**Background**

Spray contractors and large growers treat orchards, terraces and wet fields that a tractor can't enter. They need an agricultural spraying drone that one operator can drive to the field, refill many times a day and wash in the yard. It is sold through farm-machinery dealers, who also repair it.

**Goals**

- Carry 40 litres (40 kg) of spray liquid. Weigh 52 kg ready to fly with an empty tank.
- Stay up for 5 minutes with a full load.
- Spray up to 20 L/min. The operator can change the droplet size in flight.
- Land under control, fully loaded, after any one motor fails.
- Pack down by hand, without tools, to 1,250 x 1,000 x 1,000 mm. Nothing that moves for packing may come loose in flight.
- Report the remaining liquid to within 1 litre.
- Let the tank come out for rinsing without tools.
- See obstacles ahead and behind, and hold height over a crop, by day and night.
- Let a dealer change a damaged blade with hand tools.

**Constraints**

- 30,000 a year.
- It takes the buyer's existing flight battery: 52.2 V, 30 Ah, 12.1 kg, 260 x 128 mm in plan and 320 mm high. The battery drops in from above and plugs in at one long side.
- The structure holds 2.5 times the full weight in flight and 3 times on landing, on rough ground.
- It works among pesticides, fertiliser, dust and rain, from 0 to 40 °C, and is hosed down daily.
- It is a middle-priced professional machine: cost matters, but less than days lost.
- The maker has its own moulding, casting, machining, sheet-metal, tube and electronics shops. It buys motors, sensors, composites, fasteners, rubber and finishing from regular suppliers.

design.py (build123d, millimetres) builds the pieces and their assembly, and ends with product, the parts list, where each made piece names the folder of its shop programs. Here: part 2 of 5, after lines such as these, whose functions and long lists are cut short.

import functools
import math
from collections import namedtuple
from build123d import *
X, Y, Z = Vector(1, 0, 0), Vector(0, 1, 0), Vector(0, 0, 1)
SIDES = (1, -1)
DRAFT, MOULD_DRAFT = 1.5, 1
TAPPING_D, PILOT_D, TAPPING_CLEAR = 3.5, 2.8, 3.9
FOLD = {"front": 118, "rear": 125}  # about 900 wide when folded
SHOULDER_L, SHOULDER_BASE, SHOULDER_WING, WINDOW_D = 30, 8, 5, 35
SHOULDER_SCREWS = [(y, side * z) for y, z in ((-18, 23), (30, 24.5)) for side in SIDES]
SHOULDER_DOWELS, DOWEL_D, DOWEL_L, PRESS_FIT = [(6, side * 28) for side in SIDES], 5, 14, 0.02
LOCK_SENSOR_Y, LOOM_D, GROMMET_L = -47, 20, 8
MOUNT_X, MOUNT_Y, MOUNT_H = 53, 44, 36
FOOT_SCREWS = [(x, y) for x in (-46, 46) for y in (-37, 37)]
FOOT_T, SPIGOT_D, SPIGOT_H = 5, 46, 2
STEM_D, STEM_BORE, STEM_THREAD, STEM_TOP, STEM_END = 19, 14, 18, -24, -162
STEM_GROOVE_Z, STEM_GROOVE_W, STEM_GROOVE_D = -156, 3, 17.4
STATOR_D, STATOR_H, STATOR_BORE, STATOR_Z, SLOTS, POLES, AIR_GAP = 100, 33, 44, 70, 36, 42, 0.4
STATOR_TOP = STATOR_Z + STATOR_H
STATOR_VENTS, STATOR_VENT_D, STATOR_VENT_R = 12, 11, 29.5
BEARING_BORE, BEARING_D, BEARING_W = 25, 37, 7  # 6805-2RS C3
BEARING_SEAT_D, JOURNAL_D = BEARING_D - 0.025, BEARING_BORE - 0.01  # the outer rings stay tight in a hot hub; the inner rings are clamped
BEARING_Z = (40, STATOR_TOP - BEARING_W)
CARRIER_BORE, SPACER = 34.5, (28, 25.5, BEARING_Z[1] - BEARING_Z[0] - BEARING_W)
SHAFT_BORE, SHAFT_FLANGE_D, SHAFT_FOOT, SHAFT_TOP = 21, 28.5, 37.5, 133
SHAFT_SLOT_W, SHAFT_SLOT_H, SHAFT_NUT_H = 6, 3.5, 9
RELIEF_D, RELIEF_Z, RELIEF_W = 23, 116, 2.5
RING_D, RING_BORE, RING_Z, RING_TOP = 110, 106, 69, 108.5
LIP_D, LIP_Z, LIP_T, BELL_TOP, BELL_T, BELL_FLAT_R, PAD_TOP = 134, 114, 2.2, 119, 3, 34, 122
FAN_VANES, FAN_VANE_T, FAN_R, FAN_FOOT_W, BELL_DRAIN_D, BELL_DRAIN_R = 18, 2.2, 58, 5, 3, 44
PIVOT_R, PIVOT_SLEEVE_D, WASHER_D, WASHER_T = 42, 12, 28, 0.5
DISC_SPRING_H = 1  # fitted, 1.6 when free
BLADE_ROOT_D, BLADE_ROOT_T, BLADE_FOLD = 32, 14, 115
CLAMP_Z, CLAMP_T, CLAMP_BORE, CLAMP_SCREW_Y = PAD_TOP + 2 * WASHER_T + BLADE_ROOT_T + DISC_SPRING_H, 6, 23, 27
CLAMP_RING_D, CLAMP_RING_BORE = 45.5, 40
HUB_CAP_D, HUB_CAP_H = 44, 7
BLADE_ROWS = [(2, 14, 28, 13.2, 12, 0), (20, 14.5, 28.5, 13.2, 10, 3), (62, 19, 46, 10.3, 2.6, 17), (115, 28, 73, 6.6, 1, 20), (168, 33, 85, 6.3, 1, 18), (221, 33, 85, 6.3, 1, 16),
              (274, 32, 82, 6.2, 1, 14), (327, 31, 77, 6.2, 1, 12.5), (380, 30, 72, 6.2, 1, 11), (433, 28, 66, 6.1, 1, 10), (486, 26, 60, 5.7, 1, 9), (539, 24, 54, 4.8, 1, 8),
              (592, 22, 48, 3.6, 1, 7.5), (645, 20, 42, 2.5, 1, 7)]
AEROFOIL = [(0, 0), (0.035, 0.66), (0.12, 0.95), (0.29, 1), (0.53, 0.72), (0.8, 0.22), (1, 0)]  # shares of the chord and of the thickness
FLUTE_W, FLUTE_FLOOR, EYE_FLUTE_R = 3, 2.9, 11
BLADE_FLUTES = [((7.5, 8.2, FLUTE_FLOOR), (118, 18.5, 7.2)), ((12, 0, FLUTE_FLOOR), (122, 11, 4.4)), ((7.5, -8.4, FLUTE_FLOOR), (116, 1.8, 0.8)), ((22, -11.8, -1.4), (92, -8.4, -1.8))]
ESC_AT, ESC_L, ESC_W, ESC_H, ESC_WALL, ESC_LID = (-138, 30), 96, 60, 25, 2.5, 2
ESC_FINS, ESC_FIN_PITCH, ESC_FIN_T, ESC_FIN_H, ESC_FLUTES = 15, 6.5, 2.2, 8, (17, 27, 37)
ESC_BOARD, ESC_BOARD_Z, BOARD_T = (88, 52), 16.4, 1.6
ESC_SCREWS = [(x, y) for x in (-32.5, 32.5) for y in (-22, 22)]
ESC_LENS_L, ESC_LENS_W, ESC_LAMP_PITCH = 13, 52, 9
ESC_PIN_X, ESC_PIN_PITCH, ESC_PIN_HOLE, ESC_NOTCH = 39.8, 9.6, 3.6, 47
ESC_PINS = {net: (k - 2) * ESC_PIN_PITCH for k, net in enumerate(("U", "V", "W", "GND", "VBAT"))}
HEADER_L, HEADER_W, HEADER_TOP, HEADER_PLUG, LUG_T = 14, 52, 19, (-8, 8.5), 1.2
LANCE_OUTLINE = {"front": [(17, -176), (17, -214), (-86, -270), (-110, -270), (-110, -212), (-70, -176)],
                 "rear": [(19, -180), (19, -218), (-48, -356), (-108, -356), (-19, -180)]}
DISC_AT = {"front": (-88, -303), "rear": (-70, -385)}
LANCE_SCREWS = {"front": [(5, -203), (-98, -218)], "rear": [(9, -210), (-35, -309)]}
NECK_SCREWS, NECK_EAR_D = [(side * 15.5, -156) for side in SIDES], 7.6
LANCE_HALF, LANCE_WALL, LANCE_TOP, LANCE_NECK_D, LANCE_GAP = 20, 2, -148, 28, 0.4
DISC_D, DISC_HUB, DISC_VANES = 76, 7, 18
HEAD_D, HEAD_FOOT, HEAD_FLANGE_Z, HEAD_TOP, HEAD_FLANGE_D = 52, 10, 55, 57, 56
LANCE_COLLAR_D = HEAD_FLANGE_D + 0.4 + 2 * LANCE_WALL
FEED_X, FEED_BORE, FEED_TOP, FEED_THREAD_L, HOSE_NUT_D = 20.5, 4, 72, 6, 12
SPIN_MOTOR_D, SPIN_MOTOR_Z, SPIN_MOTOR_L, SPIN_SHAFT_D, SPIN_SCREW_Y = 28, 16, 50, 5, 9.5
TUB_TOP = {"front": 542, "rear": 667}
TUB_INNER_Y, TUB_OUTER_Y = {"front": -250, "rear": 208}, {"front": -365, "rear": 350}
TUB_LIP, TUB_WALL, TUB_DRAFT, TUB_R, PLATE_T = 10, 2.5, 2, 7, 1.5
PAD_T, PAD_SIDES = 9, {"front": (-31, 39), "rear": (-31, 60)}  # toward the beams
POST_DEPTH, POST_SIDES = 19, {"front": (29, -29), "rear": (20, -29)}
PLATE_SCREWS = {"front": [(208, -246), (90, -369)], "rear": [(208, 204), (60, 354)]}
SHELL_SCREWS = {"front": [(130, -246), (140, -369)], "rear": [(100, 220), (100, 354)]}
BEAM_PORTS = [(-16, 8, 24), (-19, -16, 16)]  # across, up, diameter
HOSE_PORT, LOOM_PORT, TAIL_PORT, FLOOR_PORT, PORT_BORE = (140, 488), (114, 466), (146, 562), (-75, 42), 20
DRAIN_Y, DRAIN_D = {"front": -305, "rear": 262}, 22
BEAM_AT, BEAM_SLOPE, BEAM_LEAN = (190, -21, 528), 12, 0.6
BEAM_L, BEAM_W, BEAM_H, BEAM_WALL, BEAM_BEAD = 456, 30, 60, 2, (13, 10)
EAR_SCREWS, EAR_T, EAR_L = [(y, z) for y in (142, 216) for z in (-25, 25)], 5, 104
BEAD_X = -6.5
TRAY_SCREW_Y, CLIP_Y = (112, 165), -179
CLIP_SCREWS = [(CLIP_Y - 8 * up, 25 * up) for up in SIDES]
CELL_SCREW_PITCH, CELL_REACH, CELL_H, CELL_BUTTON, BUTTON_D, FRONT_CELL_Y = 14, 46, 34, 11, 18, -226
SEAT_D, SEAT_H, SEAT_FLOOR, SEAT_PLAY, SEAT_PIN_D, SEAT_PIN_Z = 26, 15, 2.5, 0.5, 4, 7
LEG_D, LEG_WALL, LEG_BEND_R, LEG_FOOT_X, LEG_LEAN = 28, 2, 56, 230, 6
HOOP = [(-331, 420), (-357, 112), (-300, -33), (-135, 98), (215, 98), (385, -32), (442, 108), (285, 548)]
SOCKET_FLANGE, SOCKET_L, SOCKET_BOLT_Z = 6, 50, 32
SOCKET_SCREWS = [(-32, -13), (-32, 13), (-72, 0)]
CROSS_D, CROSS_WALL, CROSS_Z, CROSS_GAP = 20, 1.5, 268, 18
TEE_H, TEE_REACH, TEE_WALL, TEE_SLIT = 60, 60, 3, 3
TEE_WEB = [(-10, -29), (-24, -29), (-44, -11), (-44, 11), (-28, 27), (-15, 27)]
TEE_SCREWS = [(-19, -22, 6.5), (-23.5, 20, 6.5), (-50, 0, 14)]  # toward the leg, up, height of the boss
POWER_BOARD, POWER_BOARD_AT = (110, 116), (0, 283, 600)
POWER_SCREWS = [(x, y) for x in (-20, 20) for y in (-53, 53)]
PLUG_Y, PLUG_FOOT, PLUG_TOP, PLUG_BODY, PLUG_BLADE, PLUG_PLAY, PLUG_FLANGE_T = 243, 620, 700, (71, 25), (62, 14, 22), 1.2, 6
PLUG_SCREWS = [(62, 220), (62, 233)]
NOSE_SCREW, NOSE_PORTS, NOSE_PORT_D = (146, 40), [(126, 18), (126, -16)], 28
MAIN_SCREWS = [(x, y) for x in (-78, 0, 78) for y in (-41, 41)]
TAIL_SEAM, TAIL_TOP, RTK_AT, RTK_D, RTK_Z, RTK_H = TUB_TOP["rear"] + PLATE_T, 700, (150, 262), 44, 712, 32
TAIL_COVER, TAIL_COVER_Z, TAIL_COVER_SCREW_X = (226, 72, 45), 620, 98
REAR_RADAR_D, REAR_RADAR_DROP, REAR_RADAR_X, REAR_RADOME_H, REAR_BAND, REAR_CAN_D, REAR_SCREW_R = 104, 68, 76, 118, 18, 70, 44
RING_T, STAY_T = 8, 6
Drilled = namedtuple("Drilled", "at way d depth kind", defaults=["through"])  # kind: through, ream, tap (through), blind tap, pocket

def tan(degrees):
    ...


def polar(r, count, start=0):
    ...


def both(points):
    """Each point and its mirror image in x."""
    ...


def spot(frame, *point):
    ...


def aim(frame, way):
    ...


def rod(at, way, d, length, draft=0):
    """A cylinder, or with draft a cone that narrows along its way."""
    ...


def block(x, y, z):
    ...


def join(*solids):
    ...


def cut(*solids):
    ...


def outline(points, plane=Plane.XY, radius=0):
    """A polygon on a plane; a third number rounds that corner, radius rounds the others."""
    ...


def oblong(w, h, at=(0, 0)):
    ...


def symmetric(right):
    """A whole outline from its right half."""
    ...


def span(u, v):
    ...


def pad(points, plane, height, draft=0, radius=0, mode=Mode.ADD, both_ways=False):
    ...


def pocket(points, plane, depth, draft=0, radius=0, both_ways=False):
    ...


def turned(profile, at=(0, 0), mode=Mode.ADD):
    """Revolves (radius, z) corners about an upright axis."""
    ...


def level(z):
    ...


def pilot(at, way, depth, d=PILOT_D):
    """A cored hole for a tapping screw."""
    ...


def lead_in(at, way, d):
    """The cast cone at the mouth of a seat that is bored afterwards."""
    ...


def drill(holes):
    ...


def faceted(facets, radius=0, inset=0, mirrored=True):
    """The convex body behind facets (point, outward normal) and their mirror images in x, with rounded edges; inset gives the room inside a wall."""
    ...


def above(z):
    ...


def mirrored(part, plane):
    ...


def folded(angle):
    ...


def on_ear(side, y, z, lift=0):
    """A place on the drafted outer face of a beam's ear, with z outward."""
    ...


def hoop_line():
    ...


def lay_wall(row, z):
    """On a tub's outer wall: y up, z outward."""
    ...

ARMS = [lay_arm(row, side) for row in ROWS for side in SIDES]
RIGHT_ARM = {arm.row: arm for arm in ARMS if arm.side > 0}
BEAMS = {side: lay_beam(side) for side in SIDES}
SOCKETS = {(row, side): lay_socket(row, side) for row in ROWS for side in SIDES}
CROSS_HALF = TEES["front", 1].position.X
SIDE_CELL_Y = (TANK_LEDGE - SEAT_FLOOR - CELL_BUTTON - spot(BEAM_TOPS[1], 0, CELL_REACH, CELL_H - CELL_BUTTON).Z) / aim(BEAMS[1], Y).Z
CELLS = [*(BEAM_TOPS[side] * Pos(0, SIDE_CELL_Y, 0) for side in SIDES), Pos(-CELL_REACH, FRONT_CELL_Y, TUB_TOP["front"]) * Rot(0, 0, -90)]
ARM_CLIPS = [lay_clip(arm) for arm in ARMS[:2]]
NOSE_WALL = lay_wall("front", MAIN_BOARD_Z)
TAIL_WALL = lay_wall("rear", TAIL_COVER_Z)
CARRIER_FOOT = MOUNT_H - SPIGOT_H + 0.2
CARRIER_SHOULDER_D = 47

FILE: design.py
@functools.cache
def carrier_casting():
    under, top = MOUNT_H - 0.5, STATOR_TOP + 0.5
    with BuildPart() as carrier:
        turned([(18, CARRIER_FOOT - 0.5), (SPIGOT_D / 2 + 0.4, CARRIER_FOOT - 0.5), (SPIGOT_D / 2 + 0.5, under), (28, under), (27.8, MOUNT_H + 3), (CARRIER_SHOULDER_D / 2 + 0.5, MOUNT_H + 3, 2),
                (CARRIER_SHOULDER_D / 2, STATOR_Z + 0.5), (STATOR_BORE / 2 + 0.9, STATOR_Z + 0.5), (STATOR_BORE / 2 + 0.4, top), (18, top), (17.8, BEARING_Z[1] + 0.5), (17, BEARING_Z[1] + 0.5),
                (16.4, STATOR_Z), (17, BEARING_Z[0] + BEARING_W - 0.5), (17.6, BEARING_Z[0] + BEARING_W - 0.5)])
        for x, y in FOOT_SCREWS:
            reach, foot = math.hypot(x, y), Plane((0, 0, under), (x, y, 0), Z)
            pad([(22, -9), (reach + 6, -6, 5.5), (reach + 6, 6, 5.5), (22, 9)], foot, FOOT_T + 0.5, 3)
            with BuildPart(mode=Mode.PRIVATE) as rib:
                pad(span((21, reach - 7), (-2.2, 2.2)), foot, 24, DRAFT)
                split(bisect_by=Plane(foot.from_local_coords((reach - 8, 0, FOOT_T)), z_dir=foot.x_dir * 0.55 + Z), keep=Keep.BOTTOM)
            add(rib.part)
            cut(rod((x, y, under), Z, 5.4, FOOT_T + 1, -3))
    return carrier.part


def make_stator_carrier():
    """A four-footed hub: the stator is bonded on outside, the two bearings sit inside."""
    seat, inner, outer = BEARING_SEAT_D / 2, BEARING_Z[0] + BEARING_W, BEARING_Z[1]
    with BuildPart() as carrier:
        add(carrier_casting())
        turned([(0, 30), (80, 30), (80, MOUNT_H), (SPIGOT_D / 2 - 0.03, MOUNT_H), (SPIGOT_D / 2 - 0.03, CARRIER_FOOT), (seat + 0.5, CARRIER_FOOT), (seat, CARRIER_FOOT + 0.5), (seat, inner), (CARRIER_BORE / 2, inner),
                (CARRIER_BORE / 2, outer), (seat, outer), (seat, STATOR_TOP - 0.5), (seat + 0.5, STATOR_TOP), (STATOR_BORE / 2 - 0.53, STATOR_TOP), (STATOR_BORE / 2 - 0.03, STATOR_TOP - 0.5),
                (STATOR_BORE / 2 - 0.03, STATOR_Z), (30, STATOR_Z), (30, 110), (0, 110)], mode=Mode.SUBTRACT)
    return carrier.part


def make_stator():
    """Laminated core with its wound teeth; the cooling air passes through its hub."""
    with BuildPart() as stator:
        with BuildSketch(level(STATOR_Z)):
            Circle(STATOR_D / 2)
            Circle(STATOR_BORE / 2, mode=Mode.SUBTRACT)
            with PolarLocations(STATOR_VENT_R, STATOR_VENTS):
                Circle(STATOR_VENT_D / 2, mode=Mode.SUBTRACT)
            with PolarLocations(STATOR_D / 2 - 6, SLOTS, 180 / SLOTS):
                Rectangle(13, 1.2, mode=Mode.SUBTRACT)
        extrude(amount=STATOR_H)
        with BuildSketch(level(STATOR_Z - 4)):
            with PolarLocations(STATOR_D / 2 - 7.5, SLOTS):
                Rectangle(10, 5)
        extrude(amount=STATOR_H + 8)
    return stator.part


def make_magnet_ring():
    """Steel back iron with its magnets."""
    face = STATOR_D / 2 + AIR_GAP
    with BuildPart() as ring:
        turned(span((RING_BORE / 2, RING_D / 2), (RING_Z, RING_TOP)))
        with BuildSketch(level(STATOR_Z)):
            with PolarLocations(face + 1.5, POLES):
                Rectangle(3, 6.2)
        extrude(amount=STATOR_H)
    return ring.part


def make_motor_shaft():
    """A peg spanner in the two slots of its end holds it while the nut is tightened."""
    r, journal, relief = BEARING_BORE / 2, JOURNAL_D / 2, RELIEF_D / 2
    with BuildPart() as shaft:
        turned([(SHAFT_BORE / 2, SHAFT_FOOT), (SHAFT_FLANGE_D / 2, SHAFT_FOOT), (SHAFT_FLANGE_D / 2, BEARING_Z[0]), (journal, BEARING_Z[0]), (journal, RELIEF_Z), (relief, RELIEF_Z),
                (relief, RELIEF_Z + RELIEF_W), (r, RELIEF_Z + RELIEF_W), (r, SHAFT_TOP - 1), (r - 1, SHAFT_TOP), (SHAFT_BORE / 2, SHAFT_TOP)])
        pocket(oblong(SHAFT_FLANGE_D, SHAFT_SLOT_W), level(SHAFT_TOP), -SHAFT_SLOT_H)
    return shaft.part


def make_bearing_spacer():
    """Between the inner rings, so that the shaft's nut doesn't load the balls."""
    return flat_ring(*SPACER)


BELL_HOLES = [*(Drilled((side * PIVOT_R, 0, PAD_TOP), -Z, 8, 14, "tap") for side in SIDES),
              *(Drilled((0, side * CLAMP_SCREW_Y, BELL_TOP), -Z, 5, 12, "tap") for side in SIDES)]
BELL_SPIGOT_Z, BELL_DRAINS = STATOR_TOP + 1.5, polar(BELL_DRAIN_R, 6, 30)


@functools.cache
def bell_casting():
    lip, spigot, under = LIP_D / 2, RING_BORE / 2, BELL_TOP - BELL_T
    with BuildPart() as bell:
        turned([(12.1, STATOR_TOP - 0.5), (14.3, STATOR_TOP - 0.5), (14.4, BELL_SPIGOT_Z), (16.5, BELL_SPIGOT_Z), (17, under, 1.5), (BELL_FLAT_R, under), (FAN_R + 2, LIP_Z + 0.5), (lip - 4, LIP_Z), (lip, LIP_Z),
                (lip - 0.2, LIP_Z + LIP_T, 0.6), (BELL_FLAT_R, BELL_TOP), (11.6, BELL_TOP)])
        for k in range(FAN_VANES):
            root = level(under + 0.2).rotated((0, 0, 360 * k / FAN_VANES))
            pad(span((BELL_FLAT_R + 1 if k % 3 else 15, spigot - 2), (-FAN_VANE_T / 2, FAN_VANE_T / 2)), root, RING_TOP - under - 0.2, 2)
            pad(span((spigot - 3.4, FAN_R), (-FAN_FOOT_W / 2, FAN_FOOT_W / 2)), root, BELL_SPIGOT_Z - under - 0.2, 2)
        turned([(spigot + 0.3, BELL_SPIGOT_Z), (lip, BELL_SPIGOT_Z), (lip, RING_TOP - 0.5), (spigot + 0.5, RING_TOP - 0.5)], mode=Mode.SUBTRACT)
        for side in SIDES:
            join(rod((side * PIVOT_R, 0, under), Z, 19, PAD_TOP - under, 3), rod((side * PIVOT_R, 0, under + 0.5), -Z, 14, under + 0.5 - RING_TOP, 3),
                 rod((0, side * CLAMP_SCREW_Y, under + 1), -Z, 11, 9, 3))
            cut(rod((side * PIVOT_R, 0, PAD_TOP), -Z, 6, 11, 2), rod((0, side * CLAMP_SCREW_Y, BELL_TOP), -Z, 3.6, 8, 2))
        cut(*(rod((x, y, LIP_Z), Z, BELL_DRAIN_D + 0.3, BELL_TOP - LIP_Z, 3) for x, y in BELL_DRAINS))
    return bell.part


def make_rotor_bell():
    """The motor's cap and fan. The magnet ring is bonded to the feet of its vanes; air, and on a lower motor water, leaves between them under the rain lip."""
    spigot = RING_BORE / 2 - 0.03
    with BuildPart() as bell:
        add(bell_casting())
        turned([(0, 100), (70, 100), (70, RING_TOP), (spigot, RING_TOP), (spigot, STATOR_TOP), (BEARING_BORE / 2 + 0.4, STATOR_TOP), (BEARING_BORE / 2, STATOR_TOP + 0.4), (BEARING_BORE / 2, PAD_TOP), (0, PAD_TOP)], mode=Mode.SUBTRACT)
        drill(BELL_HOLES)
    return bell.part


def slotted_nut(d, outside, height, slot):
    with BuildPart() as nut:
        turned(span((d / 2, outside / 2), (0, height)))
        with PolarLocations(outside / 2, 4):
            Box(0.8 * slot, slot, 20, mode=Mode.SUBTRACT)
    return nut.part


def make_blade_spring():
    """DIN 2093 C 25: its 590 N keep a folded blade where it is put."""
    with BuildPart() as disc:
        turned([(6.1, 0), (7.1, 0), (12.5, DISC_SPRING_H - 0.7), (12.5, DISC_SPRING_H), (11.5, DISC_SPRING_H), (6.1, 0.7)])
    return disc.part


def make_blade_clamp():
    """A diamond plate on a ring that stands on the bell."""
    tip = PIVOT_R + 15
    with BuildPart() as clamp:
        pad([(tip, -10, 12), (tip, 10, 12), (0, 37, 30), (-tip, 10, 12), (-tip, -10, 12), (0, -37, 30)], level(CLAMP_Z), CLAMP_T, 5)
        fillet(clamp.faces().sort_by(Axis.Z)[-1].edges(), 2)
        join(rod((0, 0, CLAMP_Z), -Z, CLAMP_RING_D, CLAMP_Z - BELL_TOP, DRAFT), *(rod((0, side * CLAMP_SCREW_Y, CLAMP_Z), -Z, 12, CLAMP_Z - BELL_TOP, 2) for side in SIDES))
        cut(rod((0, 0, BELL_TOP), Z, CLAMP_RING_BORE, CLAMP_Z - BELL_TOP + 2, 2.2), rod((0, 0, CLAMP_Z), Z, CLAMP_BORE, CLAMP_T))
        for side in SIDES:
            cut(rod((side * PIVOT_R, 0, CLAMP_Z + CLAMP_T), -Z, 9, CLAMP_T, 3), rod((0, side * CLAMP_SCREW_Y, BELL_TOP), Z, 6.8, CLAMP_Z + CLAMP_T - BELL_TOP, 1.8))
    return clamp.part


def make_hub_cap():
    """Keeps the rain out of the upper shaft; its collar snaps under the clamp's plate."""
    r, collar = HUB_CAP_D / 2, CLAMP_BORE / 2 - 0.1
    with BuildPart() as cap:
        turned([(0, HUB_CAP_H), (r - 0.5, HUB_CAP_H, 3), (r, 0), (r - 1.6, 0), (r - 2, HUB_CAP_H - 1.6, 1.4), (collar + 0.1, HUB_CAP_H - 1.6), (collar, -4.05), (collar + 0.4, -4.35), (collar - 0.2, -6.5),
                (collar - 1.1, -6.5), (collar - 1.3, HUB_CAP_H - 1.6), (0, HUB_CAP_H - 1.6)])
    return cap.part


def blade_section(k, sense):
    """Points of the upper and of the lower face from the leading edge back: a cambered aerofoil, thickest at the quarter chord so that lift hardly twists it."""
    x, lead, chord, thick, land, pitch = BLADE_ROWS[k]
    faces = ([], [])
    for t, share in AEROFOIL:
        ahead = lead - t * chord
        half = land / 2 + (thick - land) * share / 2
        middle = ahead * math.sin(math.radians(pitch)) + 0.14 * (chord - BLADE_ROWS[0][2]) * t * (1 - t)
        for face, side in zip(faces, SIDES):
            face.append(Vector(x, sense * ahead * math.cos(math.radians(pitch)), middle + side * half))
    return faces


def blade_edge(a, b, out):
    """The rounded edge between the two faces."""
    return Edge.make_spline([a, (a + b) / 2 + out * (a - b).length / 12, b])


def blade(sense):
    """The neck leaves the root's eye at its full section and runs out into the aerofoil."""
    sections = []
    for k in range(len(BLADE_ROWS)):
        upper, lower = blade_section(k, sense)
        skins = [Edge.make_spline(face, parameters=[0, 0.07, 0.18, 0.36, 0.58, 0.81, 1]) for face in (upper, lower)]
        sections.append(Face(Wire([skins[0], blade_edge(upper[-1], lower[-1], Y * -sense), skins[1], blade_edge(lower[0], upper[0], Y * sense)])))
    r, face = BLADE_ROOT_D / 2, BLADE_ROOT_T / 2
    with BuildPart() as wing:
        loft(sections)
        turned([(0, -face), (WASHER_D / 2, -face), (r - 0.1, 1.5 - face), (r, 0), (r - 0.1, face - 1.5), (WASHER_D / 2, face), (0, face)])
        for up in SIDES:
            split(bisect_by=Plane((0.3 - r, 0, 0), z_dir=(1, 0, -up * tan(MOULD_DRAFT))))
        cut(*(rod((0, 0, 0), way, PIVOT_SLEEVE_D + 0.15, face, -0.55) for way in (Z, -Z)))
        mouth, floor = FLUTE_W / 2 + 0.1, FLUTE_W / 2 - 0.2
        turned([(EYE_FLUTE_R - mouth, -face), (EYE_FLUTE_R + mouth, -face), (EYE_FLUTE_R + floor, FLUTE_FLOOR - 0.3), (EYE_FLUTE_R - floor, FLUTE_FLOOR - 0.3)], mode=Mode.SUBTRACT)
        for ends in BLADE_FLUTES:
            start, end = (Vector(x, sense * y, z) for x, y, z in ends)
            way = (end - start).normalized()
            with BuildPart(mode=Mode.SUBTRACT):
                pad(span((-FLUTE_W / 2, (end - start).length), (-FLUTE_W / 2, FLUTE_W / 2)), Plane((start.X, start.Y, face), (way.X, way.Y, 0), Z), -BLADE_ROOT_T - 2, -MOULD_DRAFT, radius=1)
                split(bisect_by=Plane(start, z_dir=way.cross(way.cross(Z))))
    return wing.part


def make_blade_ccw():
    return blade(1)


def make_blade_cw():
    return blade(-1)


# ---------------------------------------------------------------- speed controller

ESC_FLOOR = ESC_H - ESC_WALL
ESC_PAD_AT, ESC_PAD, ESC_PAD_T = (7, 0), (32, 32), 3  # squeezed to 2.2 over the six power transistors
ESC_LENS_AT = Pos(-ESC_L / 2, 0, ESC_LID) * Rot(0, DRAFT - 90, 0) * Pos(15, 0, 0)
ESC_WINDOWS = [Drilled((-ESC_L / 2, k * ESC_LAMP_PITCH, ESC_BOARD_Z - 4), X, 6, ESC_WALL + 1) for k in (-1, 0, 1)]
TERMINAL_X = (ESC_L + HEADER_L) / 2 + 0.5


def controller_notch(reach, mode):
    """The opening in the case's +x wall, which the header fills."""
    pad(span((reach, ESC_L / 2 + 2), (-ESC_NOTCH / 2, ESC_NOTCH / 2)), level(ESC_LID), ESC_BOARD_Z - ESC_LID, 3, mode=mode)


@functools.cache
def controller_casting():
    fins = [(k - ESC_FINS // 2) * ESC_FIN_PITCH for k in range(ESC_FINS)]
    with BuildPart() as case:
        pad(oblong(ESC_L, ESC_W), level(ESC_LID), ESC_H + ESC_FIN_H - ESC_LID, DRAFT, radius=4)
        pocket(span((fins[0] + ESC_FIN_T / 2, ESC_L), (-ESC_W, ESC_W)), level(ESC_H), ESC_FIN_H, -2)
        pocket(oblong(ESC_L - 2 * ESC_WALL, ESC_W - 2 * ESC_WALL), level(ESC_LID), ESC_FLOOR - ESC_LID, 2, radius=2)
        controller_notch(ESC_PIN_X, Mode.SUBTRACT)
        for x in fins[1:]:
            short = any(abs(x - screw) < 1 for screw, _ in ESC_SCREWS)
            pad(oblong(ESC_FIN_T, 35 if short else ESC_W - 4, (x, 0)), level(ESC_H), ESC_FIN_H, 2)
        for y, x in both([(ESC_W / 2, x) for x in ESC_FLUTES]):
            pocket(oblong(7, 3, (x, y)), level(ESC_H), -12, 2)
        join(*(rod((x, y, ESC_FLOOR), -Z, 7, ESC_FLOOR - ESC_BOARD_Z - BOARD_T, 3) for x, y in ESC_SCREWS))
        cut(*(rod((x, y, ESC_BOARD_Z + BOARD_T), Z, 3.9, 8, 2) for x, y in ESC_SCREWS))
    return case.part


def make_controller_case():
    """A finned tray, sealed by the header at +x, the lens at -x and the lid, which are all bonded in."""
    with BuildPart() as case:
        add(controller_casting())
        drill(ESC_WINDOWS)
    return case.part


def terminal_screws(places):
    """Captive M4 screws, each standing over its cable lug."""
    for x, y, z in places:
        join(rod((x, y, z), Z, 4, LUG_T), rod((x, y, z + LUG_T), Z, 7, 2.2, 20))
        pocket([(x + u, y + v) for u, v in polar(1.45, 6)], level(z + LUG_T + 2.2), -1.4)


def make_controller_header():
    """Five screw terminals between barriers, over an M8 socket for the throttle signals; its pins are soldered through the board."""
    wall = ESC_L / 2
    with BuildPart() as header:
        controller_notch(ESC_PIN_X - 3, Mode.ADD)
        pad(span((wall, wall + HEADER_L), (-HEADER_W / 2, HEADER_W / 2)), level(ESC_LID), HEADER_TOP + 4 - ESC_LID, radius=1)
        for y in ESC_PINS.values():
            pocket(oblong(HEADER_L, ESC_PIN_PITCH - 1, (TERMINAL_X + 1, y)), level(HEADER_TOP), 4)
        terminal_screws((TERMINAL_X, y, HEADER_TOP) for y in ESC_PINS.values())
    return header.part


def make_controller_lid():
    """Its pillars press the board against the case; a bead of sealant runs round its rim and round each screw."""
    with BuildPart() as lid:
        pad(oblong(ESC_L, ESC_W), level(ESC_LID), -ESC_LID, 3, radius=4)
        join(*(rod((x, y, ESC_LID), Z, 7.4, ESC_BOARD_Z - ESC_LID, MOULD_DRAFT) for x, y in ESC_SCREWS))
        cut(*(rod((x, y, 0), Z, 3.8, ESC_BOARD_Z, 0.6) for x, y in ESC_SCREWS))
    return lid.part


def make_controller_lens():
    with BuildPart() as lens:
        pad(oblong(29, ESC_LENS_W), Plane.XY, ESC_LENS_L, 3, radius=5)
        fillet(lens.faces().sort_by(Axis.Z)[-1].edges(), 3)
        pocket(oblong(25, ESC_LENS_W - 4), Plane.XY, ESC_LENS_L - 2, 3, radius=3)
    return lens.part


def bare_board(size, screws, wires=(), wire_hole=0):
    with BuildPart() as board:
        pad(oblong(*size), Plane.XY, BOARD_T)
        cut(*(rod((x, y, 0), Z, d, BOARD_T) for places, d in ((screws, 3.2), (wires, wire_hole)) for x, y in places))
    return board.part


def make_controller_board():
    return bare_board(ESC_BOARD, ESC_SCREWS, [(ESC_PIN_X, y) for y in ESC_PINS.values()], ESC_PIN_HOLE)


def make_thermal_pad():
    with BuildPart() as sheet:
        pad(oblong(*ESC_PAD), Plane.XY, ESC_PAD_T, radius=2)
    return sheet.part


# ---------------------------------------------------------------- lance and atomizer

@functools.cache
def lance_body(row, inset):
    """The half on the -y side, without its neck and collar."""
    floor = DISC_AT[row][1] + HEAD_FLANGE_Z - LANCE_WALL
    with BuildPart() as lance:
        with BuildSketch(Plane.XZ):
            add(outline(LANCE_OUTLINE[row], radius=10))
            if inset:
                offset(amount=-inset)
        extrude(amount=LANCE_HALF - inset, taper=3)
        fillet(lance.faces().sort_by(Axis.Y)[0].edges(), 7 - inset)
        split(bisect_by=Plane((0, 0, floor + inset + 0.1), z_dir=(0, tan(0.6), 1)))
    return lance.part


def lance_half(row, wells):
    """Two halves close round the atomizer's flange; two screws at the neck squeeze them onto the stem and into its groove."""
    x, z = DISC_AT[row]
    groove, seat, neck, shoulder = z + HEAD_FLANGE_Z, HEAD_FLANGE_D / 2 + 0.2, LANCE_NECK_D / 2, LANCE_OUTLINE[row][0][1]
    with BuildPart() as lance:
        turned([(0, LANCE_TOP), (neck, LANCE_TOP - 0.5, 1.5), (neck, shoulder - 8), (0, shoulder - 8)])
        turned([(0, groove - LANCE_WALL), (LANCE_COLLAR_D / 2, groove - LANCE_WALL), (LANCE_COLLAR_D / 2, groove + 4.2), (0, groove + 5.4)], (x, 0))
        split(bisect_by=Plane.XZ)
        add(lance_body(row, 0))
        cut(lance_body(row, LANCE_WALL))
        bead = (STEM_GROOVE_Z + STEM_GROOVE_W - 0.1, STEM_GROOVE_Z)
        turned([(0, LANCE_TOP + 1), (STEM_D / 2, LANCE_TOP + 1), (STEM_D / 2, bead[0]), (STEM_GROOVE_D / 2 + 0.1, bead[0]), (STEM_GROOVE_D / 2 + 0.1, bead[1]), (STEM_D / 2, bead[1]),
                (STEM_D / 2, STEM_END), (neck - LANCE_WALL, STEM_END - 2), (neck - LANCE_WALL, shoulder - 9), (0, shoulder - 9)], mode=Mode.SUBTRACT)
        turned([(0, groove), (seat, groove), (seat, groove + 2.2), (0, groove + 3.3)], (x, 0), Mode.SUBTRACT)
        cut(rod((x, 0, groove - 3), Z, HEAD_D, 4))
        join(*(rod((u, 0, v), -Y, 10.4 if wells else 7.6, LANCE_HALF, -MOULD_DRAFT) & lance_body(row, LANCE_WALL / 2) for u, v in LANCE_SCREWS[row]))
        join(*(rod((u, 0, v), -Y, NECK_EAR_D, 3 if wells else 11, MOULD_DRAFT) for u, v in NECK_SCREWS))
        for u, v in LANCE_SCREWS[row] + NECK_SCREWS:
            if wells:
                cut(rod((u, -3, v), -Y, 7.2, LANCE_HALF, -MOULD_DRAFT), rod((u, 0, v), -Y, TAPPING_CLEAR, 4))
            else:
                cut(pilot((u, 0, v), -Y, LANCE_HALF - 3))
        cut(block((-150, 50), (-LANCE_GAP / 2, 1), (-400, 0)))
    return lance.part


def make_front_lance_shell():
    return lance_half("front", True)


def make_front_lance_back():
    return mirrored(lance_half("front", False), Plane.XZ)


def make_rear_lance_shell():
    return lance_half("rear", True)


def make_rear_lance_back():
    return mirrored(lance_half("rear", False), Plane.XZ)


FEED_HOLES = [Drilled((FEED_X, 0, HEAD_TOP), -Z, 8, FEED_THREAD_L + 2, "blind tap")]


@functools.cache
def atomizer_moulding():
    r, well, floor = HEAD_D / 2, SPIN_MOTOR_D / 2 + 0.15, SPIN_MOTOR_Z - 2
    with BuildPart() as shell:
        turned([(3, HEAD_FOOT), (4.4, HEAD_FOOT), (4.6, floor), (well + 1.6, floor), (well + 2, HEAD_FLANGE_Z), (r - 2.5, HEAD_FLANGE_Z), (r - 2, HEAD_FOOT), (r - 0.5, HEAD_FOOT), (r, HEAD_FLANGE_Z - LANCE_WALL), (r, HEAD_FLANGE_Z),
                (HEAD_FLANGE_D / 2, HEAD_FLANGE_Z), (HEAD_FLANGE_D / 2, HEAD_TOP), (well + 0.4, HEAD_TOP), (well, SPIN_MOTOR_Z), (2.85, SPIN_MOTOR_Z)])
        pad([(well + 0.6, -5.2), (r - 1.6, -6), (r - 1.6, 6), (well + 0.6, 5.2)], level(HEAD_FLANGE_Z), HEAD_FOOT + 1 - HEAD_FLANGE_Z, 0.55)
        middle = (HEAD_TOP + HEAD_FOOT) / 2
        cut(*(rod((FEED_X, 0, middle), way, FEED_BORE + 1.4, HEAD_TOP - middle, -0.6) for way in (Z, -Z)))
        cut(*(rod((0, side * SPIN_SCREW_Y, floor), Z, 2.9, 2) for side in SIDES))
    return shell.part


def make_atomizer_shell():
    """A motor well inside a skirt. The feed channel between them ends over the disc's well; the shaft passes down in a tube of its own."""
    with BuildPart() as shell:
        add(atomizer_moulding())
        drill(FEED_HOLES)
    return shell.part


def hose_nut(at, way, d, length):
    """The cap nut that locks a hose on its spigot."""
    pad(polar(d / 2, 8), Plane(Vector(at), z_dir=Vector(way)), length)


def make_check_valve():
    """Drawn open. It shuts below 0.5 bar, so the hose stays full and can't siphon."""
    with BuildPart() as valve:
        join(rod((0, 0, 0), -Z, 8, FEED_THREAD_L), rod((0, 0, 0), Z, HOSE_NUT_D - 1, 6))
        hose_nut((0, 0, 6), Z, HOSE_NUT_D, FEED_TOP - HEAD_TOP - 6)
        cut(rod((0, 0, -FEED_THREAD_L), Z, FEED_BORE, 30))
    return valve.part


def make_atomizer_disc():
    """Liquid falls into the well and is thrown out between the vanes."""
    r = DISC_D / 2
    with BuildPart() as disc:
        turned([(0, 0), (22, 0), (r, 3), (r, 4.6), (22, 2), (5.2, 2), (5, DISC_HUB), (0, DISC_HUB)])
        with BuildSketch(level(8.5)):
            with PolarLocations(r - 7.5, DISC_VANES):
                Rectangle(13, 1.2)
        vanes = extrude(amount=-7, taper=-1.5, mode=Mode.PRIVATE)
        add(vanes & turned([(22, 1), (r, 3.8), (r, 9), (22, 9)], mode=Mode.PRIVATE))
        cut(rod((0, 0, 0), Z, SPIN_SHAFT_D + 0.1, DISC_HUB) - block((2.05, 5), (-5, 5), (0, DISC_HUB)))
    return disc.part


SPIN_SOCKET, SPIN_SOCKET_L = Pos(-2, 0, SPIN_MOTOR_Z + SPIN_MOTOR_L - 3) * Rot(-10, 24, 0), 7


def make_atomizer_motor():
    with BuildPart() as motor:
        join(rod((0, 0, SPIN_MOTOR_Z), Z, SPIN_MOTOR_D, SPIN_MOTOR_L), SPIN_SOCKET * rod((0, 0, 0), Z, 10, SPIN_SOCKET_L))
        cut(rod((0, 0, SPIN_MOTOR_Z), Z, SPIN_SHAFT_D + 0.06, 24), *(rod((0, side * SPIN_SCREW_Y, SPIN_MOTOR_Z), Z, 2.5, 6) for side in SIDES))
    return motor.part


def make_atomizer_shaft():
    with BuildPart() as shaft:
        join(rod((0, 0, 0.3), Z, SPIN_SHAFT_D, SPIN_MOTOR_Z + 23.6), rod((0, 0, -6), Z, 4, 6.5))
        cut(block((2.001, 5), (-5, 5), (0, DISC_HUB)))
    return shaft.part


# ---------------------------------------------------------------- centre frame

def outward(row):
    return -1 if row == "front" else 1


@functools.cache
def tub_body(row, inset):
    out, top, lean, hinge, socket = outward(row), TUB_TOP[row], -tan(TUB_DRAFT), RIGHT_ARM[row].hinge, SOCKETS[row, 1]
    return faceted([((0, TUB_INNER_Y[row], top), (0, -out, lean)), ((0, TUB_OUTER_Y[row], top), (0, out, lean)), (spot(hinge, -SHOULDER_L, 0, 0), aim(hinge, X)),
                    (socket.position, aim(socket, Z)), ((0, 0, top + 30), Z)], TUB_R, inset)


def ear_top(row):
    """The upper edge of a beam's ear, at the tub's wall and at its tip (y, z)."""
    tip = spot(BEAMS[1], 0, outward(row) * (BEAM_L / 2 - EAR_L), BEAM_H / 2 + 5)
    return (TUB_INNER_Y[row], TUB_TOP[row]), (tip.Y, tip.Z)


def ear_screws(row, side):
    return [on_ear(side, outward(row) * y, z, 0.1) for y, z in EAR_SCREWS]


def pad_posts(row):
    """The tops of the two ribs behind the right shoulder, where the plate takes the arm's thrust."""
    hinge = RIGHT_ARM[row].hinge
    middle, across = spot(hinge, -SHOULDER_L - POST_DEPTH, 0, 0), Z.cross(aim(hinge, X)).normalized()
    return [Vector(middle.X, middle.Y, TUB_TOP[row]) - across * outward(row) * side for side in POST_SIDES[row]]


def post_screws(row):
    return both([tuple(post) for post in pad_posts(row)])


@functools.cache
def tub_casting(row):
    out, top, beam, arm = outward(row), TUB_TOP[row], BEAMS[1], RIGHT_ARM[row]
    (wall_y, _), (tip_y, tip_z) = ear_top(row)
    along, pad_at = aim(arm.hinge, X), spot(arm.hinge, -SHOULDER_L, 0, 0)
    across = Z.cross(along).normalized()
    with BuildPart() as fittings:
        join(faceted([(beam.position, -aim(beam, X)), (spot(beam, EAR_T, out * BEAM_L / 2, 0), (1, 0, -tan(BEAM_LEAN))), (spot(beam, 0, 0, -BEAM_H / 2 - 3), -aim(beam, Z)),
                      ((0, tip_y, tip_z), (0, -out, -0.05)), ((0, tip_y, tip_z), (0, -out * (top - tip_z), abs(wall_y - tip_y))), ((0, wall_y + out * 1.5, top), (0, out, tan(TUB_DRAFT)))], mirrored=False))
        inside = [faceted([(pad_at - along * PAD_T, -along), (pad_at, along), *((pad_at - across * out * side, across * -out * side + Z) for side in PAD_SIDES[row])], mirrored=False),
                  *(rod(post, -Z, 8.8, 150, -0.5) for post in pad_posts(row)),
                  *(pad(span((0, 30), (-1.5, 1.5)), Plane(post, across.cross(Z), Z), -150, -0.5, mode=Mode.PRIVATE) for post in pad_posts(row)),
                  *(rod(spot(SOCKETS[row, 1], x, y, -8.5), -Z, 13, 20, -3) for x, y in SOCKET_SCREWS)]
        post, root = pad_posts(row)[0], BEAM_AT[0] + EAR_T / 2
        inside += [pad([(root - 1.7, wall_y), (root + 1.7, wall_y), (post.X + 1.7, post.Y), (post.X - 1.7, post.Y)], level(top), -150, -0.5, mode=Mode.PRIVATE)]
        if row == "front":
            ribs = [MAIN_SCREWS[-1][0], NOSE_SCREW[0]]
        else:
            ribs = [TAIL_COVER_SCREW_X]
            for x, y in (SHELL_SCREWS[row][0], *PLUG_SCREWS):
                inside += [rod((x, y, top), -Z, 8, 150, -0.5)]
            for x, y in (SHELL_SCREWS[row][0], PLUG_SCREWS[-1]):
                inside += [pad(span((x - 1.5, x + 1.5), (wall_y, y)), level(top), -150, -0.5, mode=Mode.PRIVATE)]
            inside += [rod(Vector(POWER_BOARD_AT) + Vector(x, y), -Z, 7, 90, -0.8) for x, y in POWER_SCREWS if x > 0]
        wall = lay_wall(row, top)
        inside += [rod(spot(wall, x, 0, -TUB_WALL), aim(wall, -Y), 8, 150, -0.5) for x in ribs]
        join(*(solid & tub_body(row, TUB_WALL / 2) for solid in inside))
        join(*(rod((x, y, top), -Z, 12, 8, 3) for x, y in PLATE_SCREWS[row] + SHELL_SCREWS[row][row == "rear":]))
    with BuildPart() as tub:
        add(tub_body(row, 0))
        cut(tub_body(row, TUB_WALL))
        join(*fittings.solids(), *mirrored(fittings.part, Plane.YZ).solids())
        pad(span((-PLATE_SCREWS[row][1][0], PLATE_SCREWS[row][1][0]), (TUB_OUTER_Y[row] - out, TUB_OUTER_Y[row] + out * (TUB_LIP + 0.3))), level(top), -TUB_WALL, 3)
        if row == "front":
            join(rod(spot(wall, 0, 0, -TUB_WALL), aim(wall, -Y), 8, 150, -0.5) & tub_body(row, TUB_WALL / 2))
            pad(span((-CELL_REACH - 9, 9), (wall_y - 2, FRONT_CELL_Y + 7)), level(top), -8, 3)
            for x in (CELL_SCREW_PITCH / 2 - CELL_REACH, 0):
                rib = pad(span((x - 1.8, x + 1.8), (wall_y - 2.2, FRONT_CELL_Y + 5)), level(top), -36, 1, mode=Mode.PRIVATE)
                join(rib.split(Plane((x, wall_y - 2, top - 36), z_dir=(0, -1, 1))))
        else:
            pocket(oblong(2 * TAIL_COVER_SCREW_X - 24, TAIL_COVER[1] - 18), Plane(TAIL_WALL).offset(0.5), -TUB_WALL - 1, 6, radius=8)
        cut(above(top))
    return tub.part


def keel(row):
    """Where the drain leaves the tub's floor."""
    socket, y = SOCKETS[row, 1], DRAIN_Y[row]
    down, offset = aim(socket, Z), Vector(0, y) - socket.position
    return Vector(0, y, socket.position.Z - (offset.X * down.X + offset.Y * down.Y) / down.Z)

def tub_holes(row):
    out, top = outward(row), TUB_TOP[row]
    holes = [Drilled((x, y, top), -Z, 4, 8, "blind tap" if (abs(x), y) == SHELL_SCREWS["rear"][0] else "tap") for x, y in both(PLATE_SCREWS[row] + SHELL_SCREWS[row])]
    holes += [Drilled(keel(row) - Z * 28, Z, DRAIN_D, 37), *(Drilled(post, -Z, 5, 10, "blind tap") for post in post_screws(row))]
    for arm in (a for a in ARMS if a.row == row):
        beam, socket = BEAMS[arm.side], SOCKETS[row, arm.side]
        holes += [Drilled(spot(arm.hinge, -SHOULDER_L, y, z), aim(arm.hinge, -X), 8, PAD_T, "tap") for y, z in SHOULDER_SCREWS]
        holes += [Drilled(spot(arm.hinge, -SHOULDER_L, y, z), aim(arm.hinge, -X), DOWEL_D - PRESS_FIT, PAD_T + 0.5, "ream") for y, z in SHOULDER_DOWELS]
        holes += [Drilled(spot(arm.hinge, -SHOULDER_L, y, 0), aim(arm.hinge, -X), d, depth) for y, d, depth in ((0, WINDOW_D, PAD_T + 0.5), (LOCK_SENSOR_Y, 13, TUB_WALL + 1))]
        holes += [Drilled(spot(socket, x, y, 0), aim(socket, -Z), 5, 12, "tap") for x, y in SOCKET_SCREWS]
        screws = ear_screws(row, arm.side) + [on_ear(arm.side, y, z, 0.1) for y, z in CLIP_SCREWS if row == "front"]
        holes += [Drilled(screw.position, aim(screw, -Z), 6.4, EAR_T + 2) for screw in screws]
        for x, z, d in BEAM_PORTS:
            start, way = spot(beam, x, 0, arm.side * z), aim(beam, Y * out)
            holes += [Drilled(start + way * ((TUB_INNER_Y[row] - start.Y) / way.Y), way, d, 11)]
        if row == "front":
            holes += [Drilled((arm.side * x, TUB_INNER_Y[row], z), -Y, PORT_BORE, 8) for x, z in (HOSE_PORT, LOOM_PORT)]
        else:
            holes += [Drilled(spot(socket, FLOOR_PORT[0], arm.side * FLOOR_PORT[1], 0), aim(socket, -Z), PORT_BORE, TUB_WALL + 1)]
    if row == "front":
        holes += [Drilled(spot(NOSE_WALL, x, y, 0), aim(NOSE_WALL, -Z), 3, 9, "tap") for x, y in MAIN_SCREWS]
        holes += [Drilled(spot(NOSE_WALL, x, y, 0), aim(NOSE_WALL, -Z), 4, 8, "tap") for x, y in both([NOSE_SCREW])]
        holes += [Drilled(spot(NOSE_WALL, x, y, 0), aim(NOSE_WALL, -Z), NOSE_PORT_D, TUB_WALL + 1) for x, y in both(NOSE_PORTS)]
        return holes + [Drilled(spot(CELLS[2], 0, y, 0), -Z, 5, 8, "tap") for y in (0, CELL_SCREW_PITCH)]
    holes += [Drilled((TAIL_PORT[0], TUB_INNER_Y[row], TAIL_PORT[1]), Y, PORT_BORE, 8), *(Drilled((x, y, top), -Z, 4, 10, "blind tap") for x, y in both(PLUG_SCREWS))]
    holes += [Drilled(spot(TAIL_WALL, side * TAIL_COVER_SCREW_X, 0, 0), aim(TAIL_WALL, -Z), 4, 8, "tap") for side in SIDES]
    return holes + [Drilled(Vector(POWER_BOARD_AT) + Vector(x, y), -Z, 3, 8, "blind tap") for x, y in POWER_SCREWS]


def tub(row):
    """A cast tub with a ribbed pad for each shoulder, a floor square to each leg, and an ear for each beam."""
    with BuildPart() as frame:
        add(tub_casting(row))
        drill(tub_holes(row))
    return frame.part


def make_front_frame():
    return tub("front")


def make_rear_frame():
    return tub("rear")


def plate_outline(row):
    """Follows the tub's rim and reaches over its screw ears."""
    out, hinge = outward(row), RIGHT_ARM[row].hinge
    pad_at, along = spot(hinge, -SHOULDER_L - 1, 0, 0), aim(hinge, X)
    inner, outer = TUB_INNER_Y[row], TUB_OUTER_Y[row] + out * 10

    def rim(y):
        return pad_at.X - ((y - pad_at.Y) * along.Y + (TUB_TOP[row] - pad_at.Z) * along.Z) / along.X

    step = 118 if row == "front" else 199
    right = [(step, inner, 2), (step, inner - out * 10, 3), (rim(inner) - 12, inner - out * 10, 3), (rim(inner + out * 10), inner + out * 10, 3), (rim(outer), outer, 3)]
    return symmetric(right)


PLUG_WINDOW, RTK_PORT_AT, RTK_PORT = oblong(72, 26, (0, PLUG_Y)), (RTK_AT[0] - 2, RTK_AT[1]), 16


def frame_plate(row):
    """Closes the tub into a box."""
    with BuildPart() as plate:
        pad(plate_outline(row), Plane.XY, PLATE_T)
        cut(*(rod((x, y, 0), Z, 4.5, PLATE_T) for x, y in both(PLATE_SCREWS[row] + SHELL_SCREWS[row])), *(rod((x, y, 0), Z, 5.3, PLATE_T) for x, y, _ in post_screws(row)))
        if row == "rear":
            pocket(PLUG_WINDOW, Plane.XY, PLATE_T, radius=3)
            cut(*(rod((x, y, 0), Z, RTK_PORT, PLATE_T) for x, y in both([RTK_PORT_AT])), *(rod((x, y, 0), Z, 4.5, PLATE_T) for x, y in both(PLUG_SCREWS)))
    return plate.part


def make_front_plate():
    return frame_plate("front")


def make_rear_plate():
    return frame_plate("rear")


BEAM_SECTION = span((-BEAM_W, 0), (-BEAM_H / 2, BEAM_H / 2))
BEAM_UPPER_VOID = [(-BEAM_WALL, BEAM_H / 2 - BEAM_BEAD[1]), (-BEAM_BEAD[0], BEAM_H / 2 - BEAM_BEAD[1]), (-BEAM_BEAD[0], BEAM_H / 2 - BEAM_WALL), (BEAM_WALL - BEAM_W, BEAM_H / 2 - BEAM_WALL)]
BEAM_VOID = [*BEAM_UPPER_VOID, *[(x, -z) for x, z in reversed(BEAM_UPPER_VOID)]]
BEAM_HOLES = [*(Drilled((0, y, z), -X, 6, 9.5, "blind tap") for y, z in both(EAR_SCREWS) + [(y, side * z) for y, z in CLIP_SCREWS for side in SIDES]),
              *(Drilled((BEAD_X, y, up * BEAM_H / 2), Z * -up, 5, BEAM_BEAD[1], "tap") for up in SIDES for y in (SIDE_CELL_Y, SIDE_CELL_Y + CELL_SCREW_PITCH, *TRAY_SCREW_Y))]


def make_side_beam():
    """A box profile with a bead for the threads in each outer corner; the cables run inside."""
    with BuildPart() as beam:
        pad(BEAM_SECTION, Plane.XZ, BEAM_L / 2, both_ways=True)
        pocket(BEAM_VOID, Plane.XZ, BEAM_L / 2, both_ways=True)
        drill(BEAM_HOLES)
    return beam.part


def clip_jaws():
    """The section of the folded front arm's root that lies in its clip: x outward, y along the hinge pin."""
    root = ARM_CLIPS[0].inverse() * RIGHT_ARM["front"].hinge * folded(FOLD["front"])
    along, up = aim(root, X), aim(root, Z)
    return Plane(root.position - along * (root.position.Z / along.Z), (up.Y, -up.X, 0), Z)


CLIP_JAWS, CLIP_FOOT, CLIP_HALF, CLIP_WALL, CLIP_BACK, CLIP_GAP, CLIP_BARB, CLIP_SPREAD = clip_jaws(), 4, 9, 2.8, -29.55, 32.6, 3.5, 6.8
CLIP_FOOT_HALF, CLIP_SLEEVE = 21.5, (8, 6.2, CLIP_FOOT)
CLIP_HOLES = [Drilled((CLIP_FOOT, p.Y, hand * p.Z), -X, CLIP_SLEEVE[0] + 0.2, CLIP_FOOT) for hand in SIDES for p in ((ARM_CLIPS[0].inverse() * on_ear(1, y, z)).position for y, z in CLIP_SCREWS)]


@functools.cache
def arm_clip_moulding():
    outer, rear = CLIP_GAP + CLIP_WALL, CLIP_BACK - CLIP_FOOT
    prong = [(rear, outer - 7), (rear + 7, outer), (7.5, outer), (10.5, outer - 2), (18, outer + 0.5), (19, CLIP_GAP + 1), (9.5, CLIP_GAP - CLIP_BARB), (6.4 + CLIP_BARB / 2, CLIP_GAP - CLIP_BARB), (6.4, CLIP_GAP),
             (CLIP_BACK + 4.5, CLIP_GAP), (CLIP_BACK, CLIP_GAP - 4.5)]
    tips = [CLIP_JAWS.from_local_coords((rear + 1, side * 23)) for side in SIDES]
    with BuildPart() as clip:
        pad(span((0, CLIP_FOOT), (-29, 29)), Plane.XY, CLIP_FOOT_HALF, 0.5)
        pad([*prong, *[(p[0], -p[1], *p[2:]) for p in reversed(prong)]], CLIP_JAWS, CLIP_HALF, MOULD_DRAFT)
        for side, tip in zip(SIDES, tips):
            pad([(2, side * 14 - 1.7), (tip.X, tip.Y - 1.7), (tip.X, tip.Y + 1.7), (2, side * 14 + 1.7)], Plane.XY, CLIP_HALF, MOULD_DRAFT)
        pad([(2, 14), *((tip.X, tip.Y) for tip in tips), (2, -14)], Plane.XY, 1.2)
        mirror(about=Plane.XY)
    return clip.part


def make_arm_clip():
    """Stops the folded front arm; its two prongs snap over the ribs of the arm's root. The foot has holes for either side."""
    with BuildPart() as clip:
        add(arm_clip_moulding())
        drill(CLIP_HOLES)
    return clip.part


def make_load_cell():
    """The foot under its free end lands on the frame before an overload can bend it."""
    with BuildPart() as cell:
        pad([(-6, 0), (21, 0), (21, 2), (CELL_REACH - 4, 2), (CELL_REACH - 4, 0.5), (CELL_REACH + 7, 0.5), (CELL_REACH + 7, 17), (-6, 17)], Plane.YZ, 6.3, both_ways=True)
        join(rod((0, CELL_REACH, 17), Z, 5, CELL_H - CELL_BUTTON - 17))
        with Locations((0, CELL_REACH, CELL_H - CELL_BUTTON)):
            Sphere(4)
        cut(*(rod((0, y, 0), Z, 5.5, 17) for y in (0, CELL_SCREW_PITCH)), *(rod((-7, y, 9.5), X, 10, 14) for y in (28, 34)))
    return cell.part


def make_load_button():
    """Swivels on the cell's ball, and so stands upright in the tank's seat."""
    r = BUTTON_D / 2
    with BuildPart() as button:
        turned([(0, -2), (r, -2), (r, CELL_BUTTON - 1.5), (r - 1.5, CELL_BUTTON), (0, CELL_BUTTON)])
        Sphere(4, mode=Mode.SUBTRACT)
        cut(rod((-r, 0, SEAT_PIN_Z), X, SEAT_PIN_D + 1, BUTTON_D))
    return button.part


# ---------------------------------------------------------------- landing gear

def hoop_holes():
    holes = []
    for top, knee in (HOOP[:2], HOOP[:-3:-1]):
        down = (Vector(knee) - Vector(top)).normalized()
        across = Z.cross(down)
        holes.append(Drilled(Vector(top) + down * (SOCKET_BOLT_Z - SOCKET_FLANGE) - across * LEG_D / 2, across, 5.5, LEG_D + 3))
    return holes


def make_landing_hoop():
    """Two legs and a skid that is raised between its feet, bent from one tube."""
    line = hoop_line()
    with BuildPart() as hoop:
        with BuildSketch(Plane(line @ 0, Z, line % 0)):
            Circle(LEG_D / 2)
            Circle(LEG_D / 2 - LEG_WALL, mode=Mode.SUBTRACT)
        sweep(path=line)
        drill(hoop_holes())
    return hoop.part


SOCKET_FLAT = 19
SOCKET_HOLES = [Drilled((0, -SOCKET_FLAT, SOCKET_BOLT_Z), Y, 5.5, 2 * SOCKET_FLAT)]


@functools.cache
def socket_casting():
    with BuildPart() as socket:
        pad([(21, -21, 19), (21, 21, 19), (-38, 21, 8), (-80, 7, 6), (-80, -7, 6), (-38, -21, 8)], Plane.XY, SOCKET_FLANGE, 3)
        join(rod((0, 0, SOCKET_FLANGE), Z, LEG_D + 9, SOCKET_L - SOCKET_FLANGE, 1.2))
        pad(oblong(12, 2 * SOCKET_FLAT + 0.55), Plane.XY, SOCKET_BOLT_Z + 6, 0.55, radius=1)
        join(faceted([*(((0, side * 2.6, 0), (0, side, 0.02)) for side in SIDES), ((-15, 0, 0), X), ((0, 0, 1), -Z), ((-64, 0, SOCKET_FLANGE), (-0.8, 0, 1))], mirrored=False))
        cut(rod((0, 0, SOCKET_L), -Z, LEG_D - 0.4, SOCKET_L - SOCKET_FLANGE, 1), rod((0, 0, SOCKET_FLANGE), -Z, 20, SOCKET_FLANGE, 3),
            *(rod((x, y, SOCKET_FLANGE), -Z, 6.1, SOCKET_FLANGE, 3) for x, y in SOCKET_SCREWS))
        cut(lead_in((0, 0, SOCKET_L), -Z, LEG_D + 0.2))
    return socket.part


def make_leg_socket():
    with BuildPart() as socket:
        add(socket_casting())
        cut(rod((0, 0, SOCKET_FLANGE), Z, LEG_D + 0.2, SOCKET_L))
        drill(SOCKET_HOLES)
    return socket.part


CROSS_HOLES = [Drilled((side * (CROSS_HALF + TEE_SCREWS[2][0]), 0, CROSS_D / 2), -Z, 4.5, CROSS_D) for side in SIDES]


def make_cross_tube():
    half = CROSS_HALF - CROSS_GAP
    with BuildPart() as tube:
        join(rod((-half, 0, 0), X, CROSS_D, 2 * half))
        cut(rod((-half, 0, 0), X, CROSS_D - 2 * CROSS_WALL, 2 * half))
        drill(CROSS_HOLES)
    return tube.part


TEE_LEG = Vector(-tan(LEG_LEAN - 0.2), 1, 0).normalized()
NUT_POCKET = 2.5


def tee_cores():
    """The two halves of the leg's rough bore, and the cross tube's bore with the slit."""
    with BuildPart(mode=Mode.PRIVATE) as slit:
        pad(oblong(TEE_H + 16, TEE_SLIT - 1), Plane.YZ.offset(-6), -TEE_REACH, -0.55)
        join(rod((-6, 0, 0), -X, CROSS_D - 1.4, TEE_REACH, -0.55))
    return [*(rod((TEE_LEG.X * side * TEE_H / 4, 0, 0), Y * side, LEG_D - 4, TEE_H, -0.55) for side in SIDES), slit.part]


@functools.cache
def tee_casting():
    with BuildPart() as tee:
        join(rod(TEE_LEG * -TEE_H / 2, TEE_LEG, LEG_D + 2 * TEE_WALL, TEE_H), rod((0, 0, 0), -X, CROSS_D + 2 * TEE_WALL, TEE_REACH))
        pad(TEE_WEB, Plane.XY, TEE_SLIT / 2 + TEE_WALL, 3, both_ways=True)
        join(*(rod((x, y, 0), way, 12.5, h, DRAFT) for x, y, h in TEE_SCREWS for way in (Z, -Z)))
        cut(*tee_cores())
        for x, y, h in TEE_SCREWS[:2]:
            pocket([(x + u, y + v) for u, v in polar(4.2, 6)], level(NUT_POCKET - h), -15, -MOULD_DRAFT)
            cut(rod((x, y, h), Z, 7.4, 12, -MOULD_DRAFT))
    return tee.part


TEE_HOLES = [Drilled(TEE_LEG * TEE_H / 2, -TEE_LEG, LEG_D + 0.2, TEE_H), Drilled((-TEE_REACH, 0, 0), X, CROSS_D + 0.2, TEE_REACH - 6),
             *(Drilled((x, y, h + 4), -Z, 4.5, 2 * h + 4) for x, y, h in TEE_SCREWS)]


def make_tee_clamp():
    """Wraps round the leg and is slit along the cross tube; the nuts lie in pockets on its back."""
    with BuildPart() as tee:
        add(tee_casting())
        drill(TEE_HOLES)
    return tee.part


COLLAR_EAR, COLLAR_SCREW_Y = 5.5, REAR_RADAR_DROP + 16
RING_SCREW_Z, STAY_Z = (-10, 2), REAR_BAND + REAR_RADOME_H + 0.1
COLLAR_BORE = Drilled((0, REAR_RADAR_DROP, 10), -Z, CROSS_D + 0.1, 26)
RING_HOLES = [COLLAR_BORE, *(Drilled((COLLAR_EAR, COLLAR_SCREW_Y, z), -X, 3.4, 2 * COLLAR_EAR) for z in RING_SCREW_Z)]
STAY_HOLES = [COLLAR_BORE, Drilled((COLLAR_EAR, COLLAR_SCREW_Y, STAY_T / 2), -X, 3.4, 2 * COLLAR_EAR)]


def tube_collar(middle, half):
    """A slit collar with two ears, round the rear cross tube."""
    centre = (0, REAR_RADAR_DROP, middle)
    join(*(rod(centre, way, CROSS_D + 7, half, MOULD_DRAFT) for way in (Z, -Z)))
    pad(span((-COLLAR_EAR, COLLAR_EAR), (REAR_RADAR_DROP, COLLAR_SCREW_Y + 5)), level(middle), half, 0.6, radius=2, both_ways=True)
    cut(*(rod(centre, way, CROSS_D - 0.6, half, -0.5) for way in (Z, -Z)))
    pocket(span((-0.8, 0.8), (REAR_RADAR_DROP, COLLAR_SCREW_Y + 8)), level(middle), half, -MOULD_DRAFT, both_ways=True)
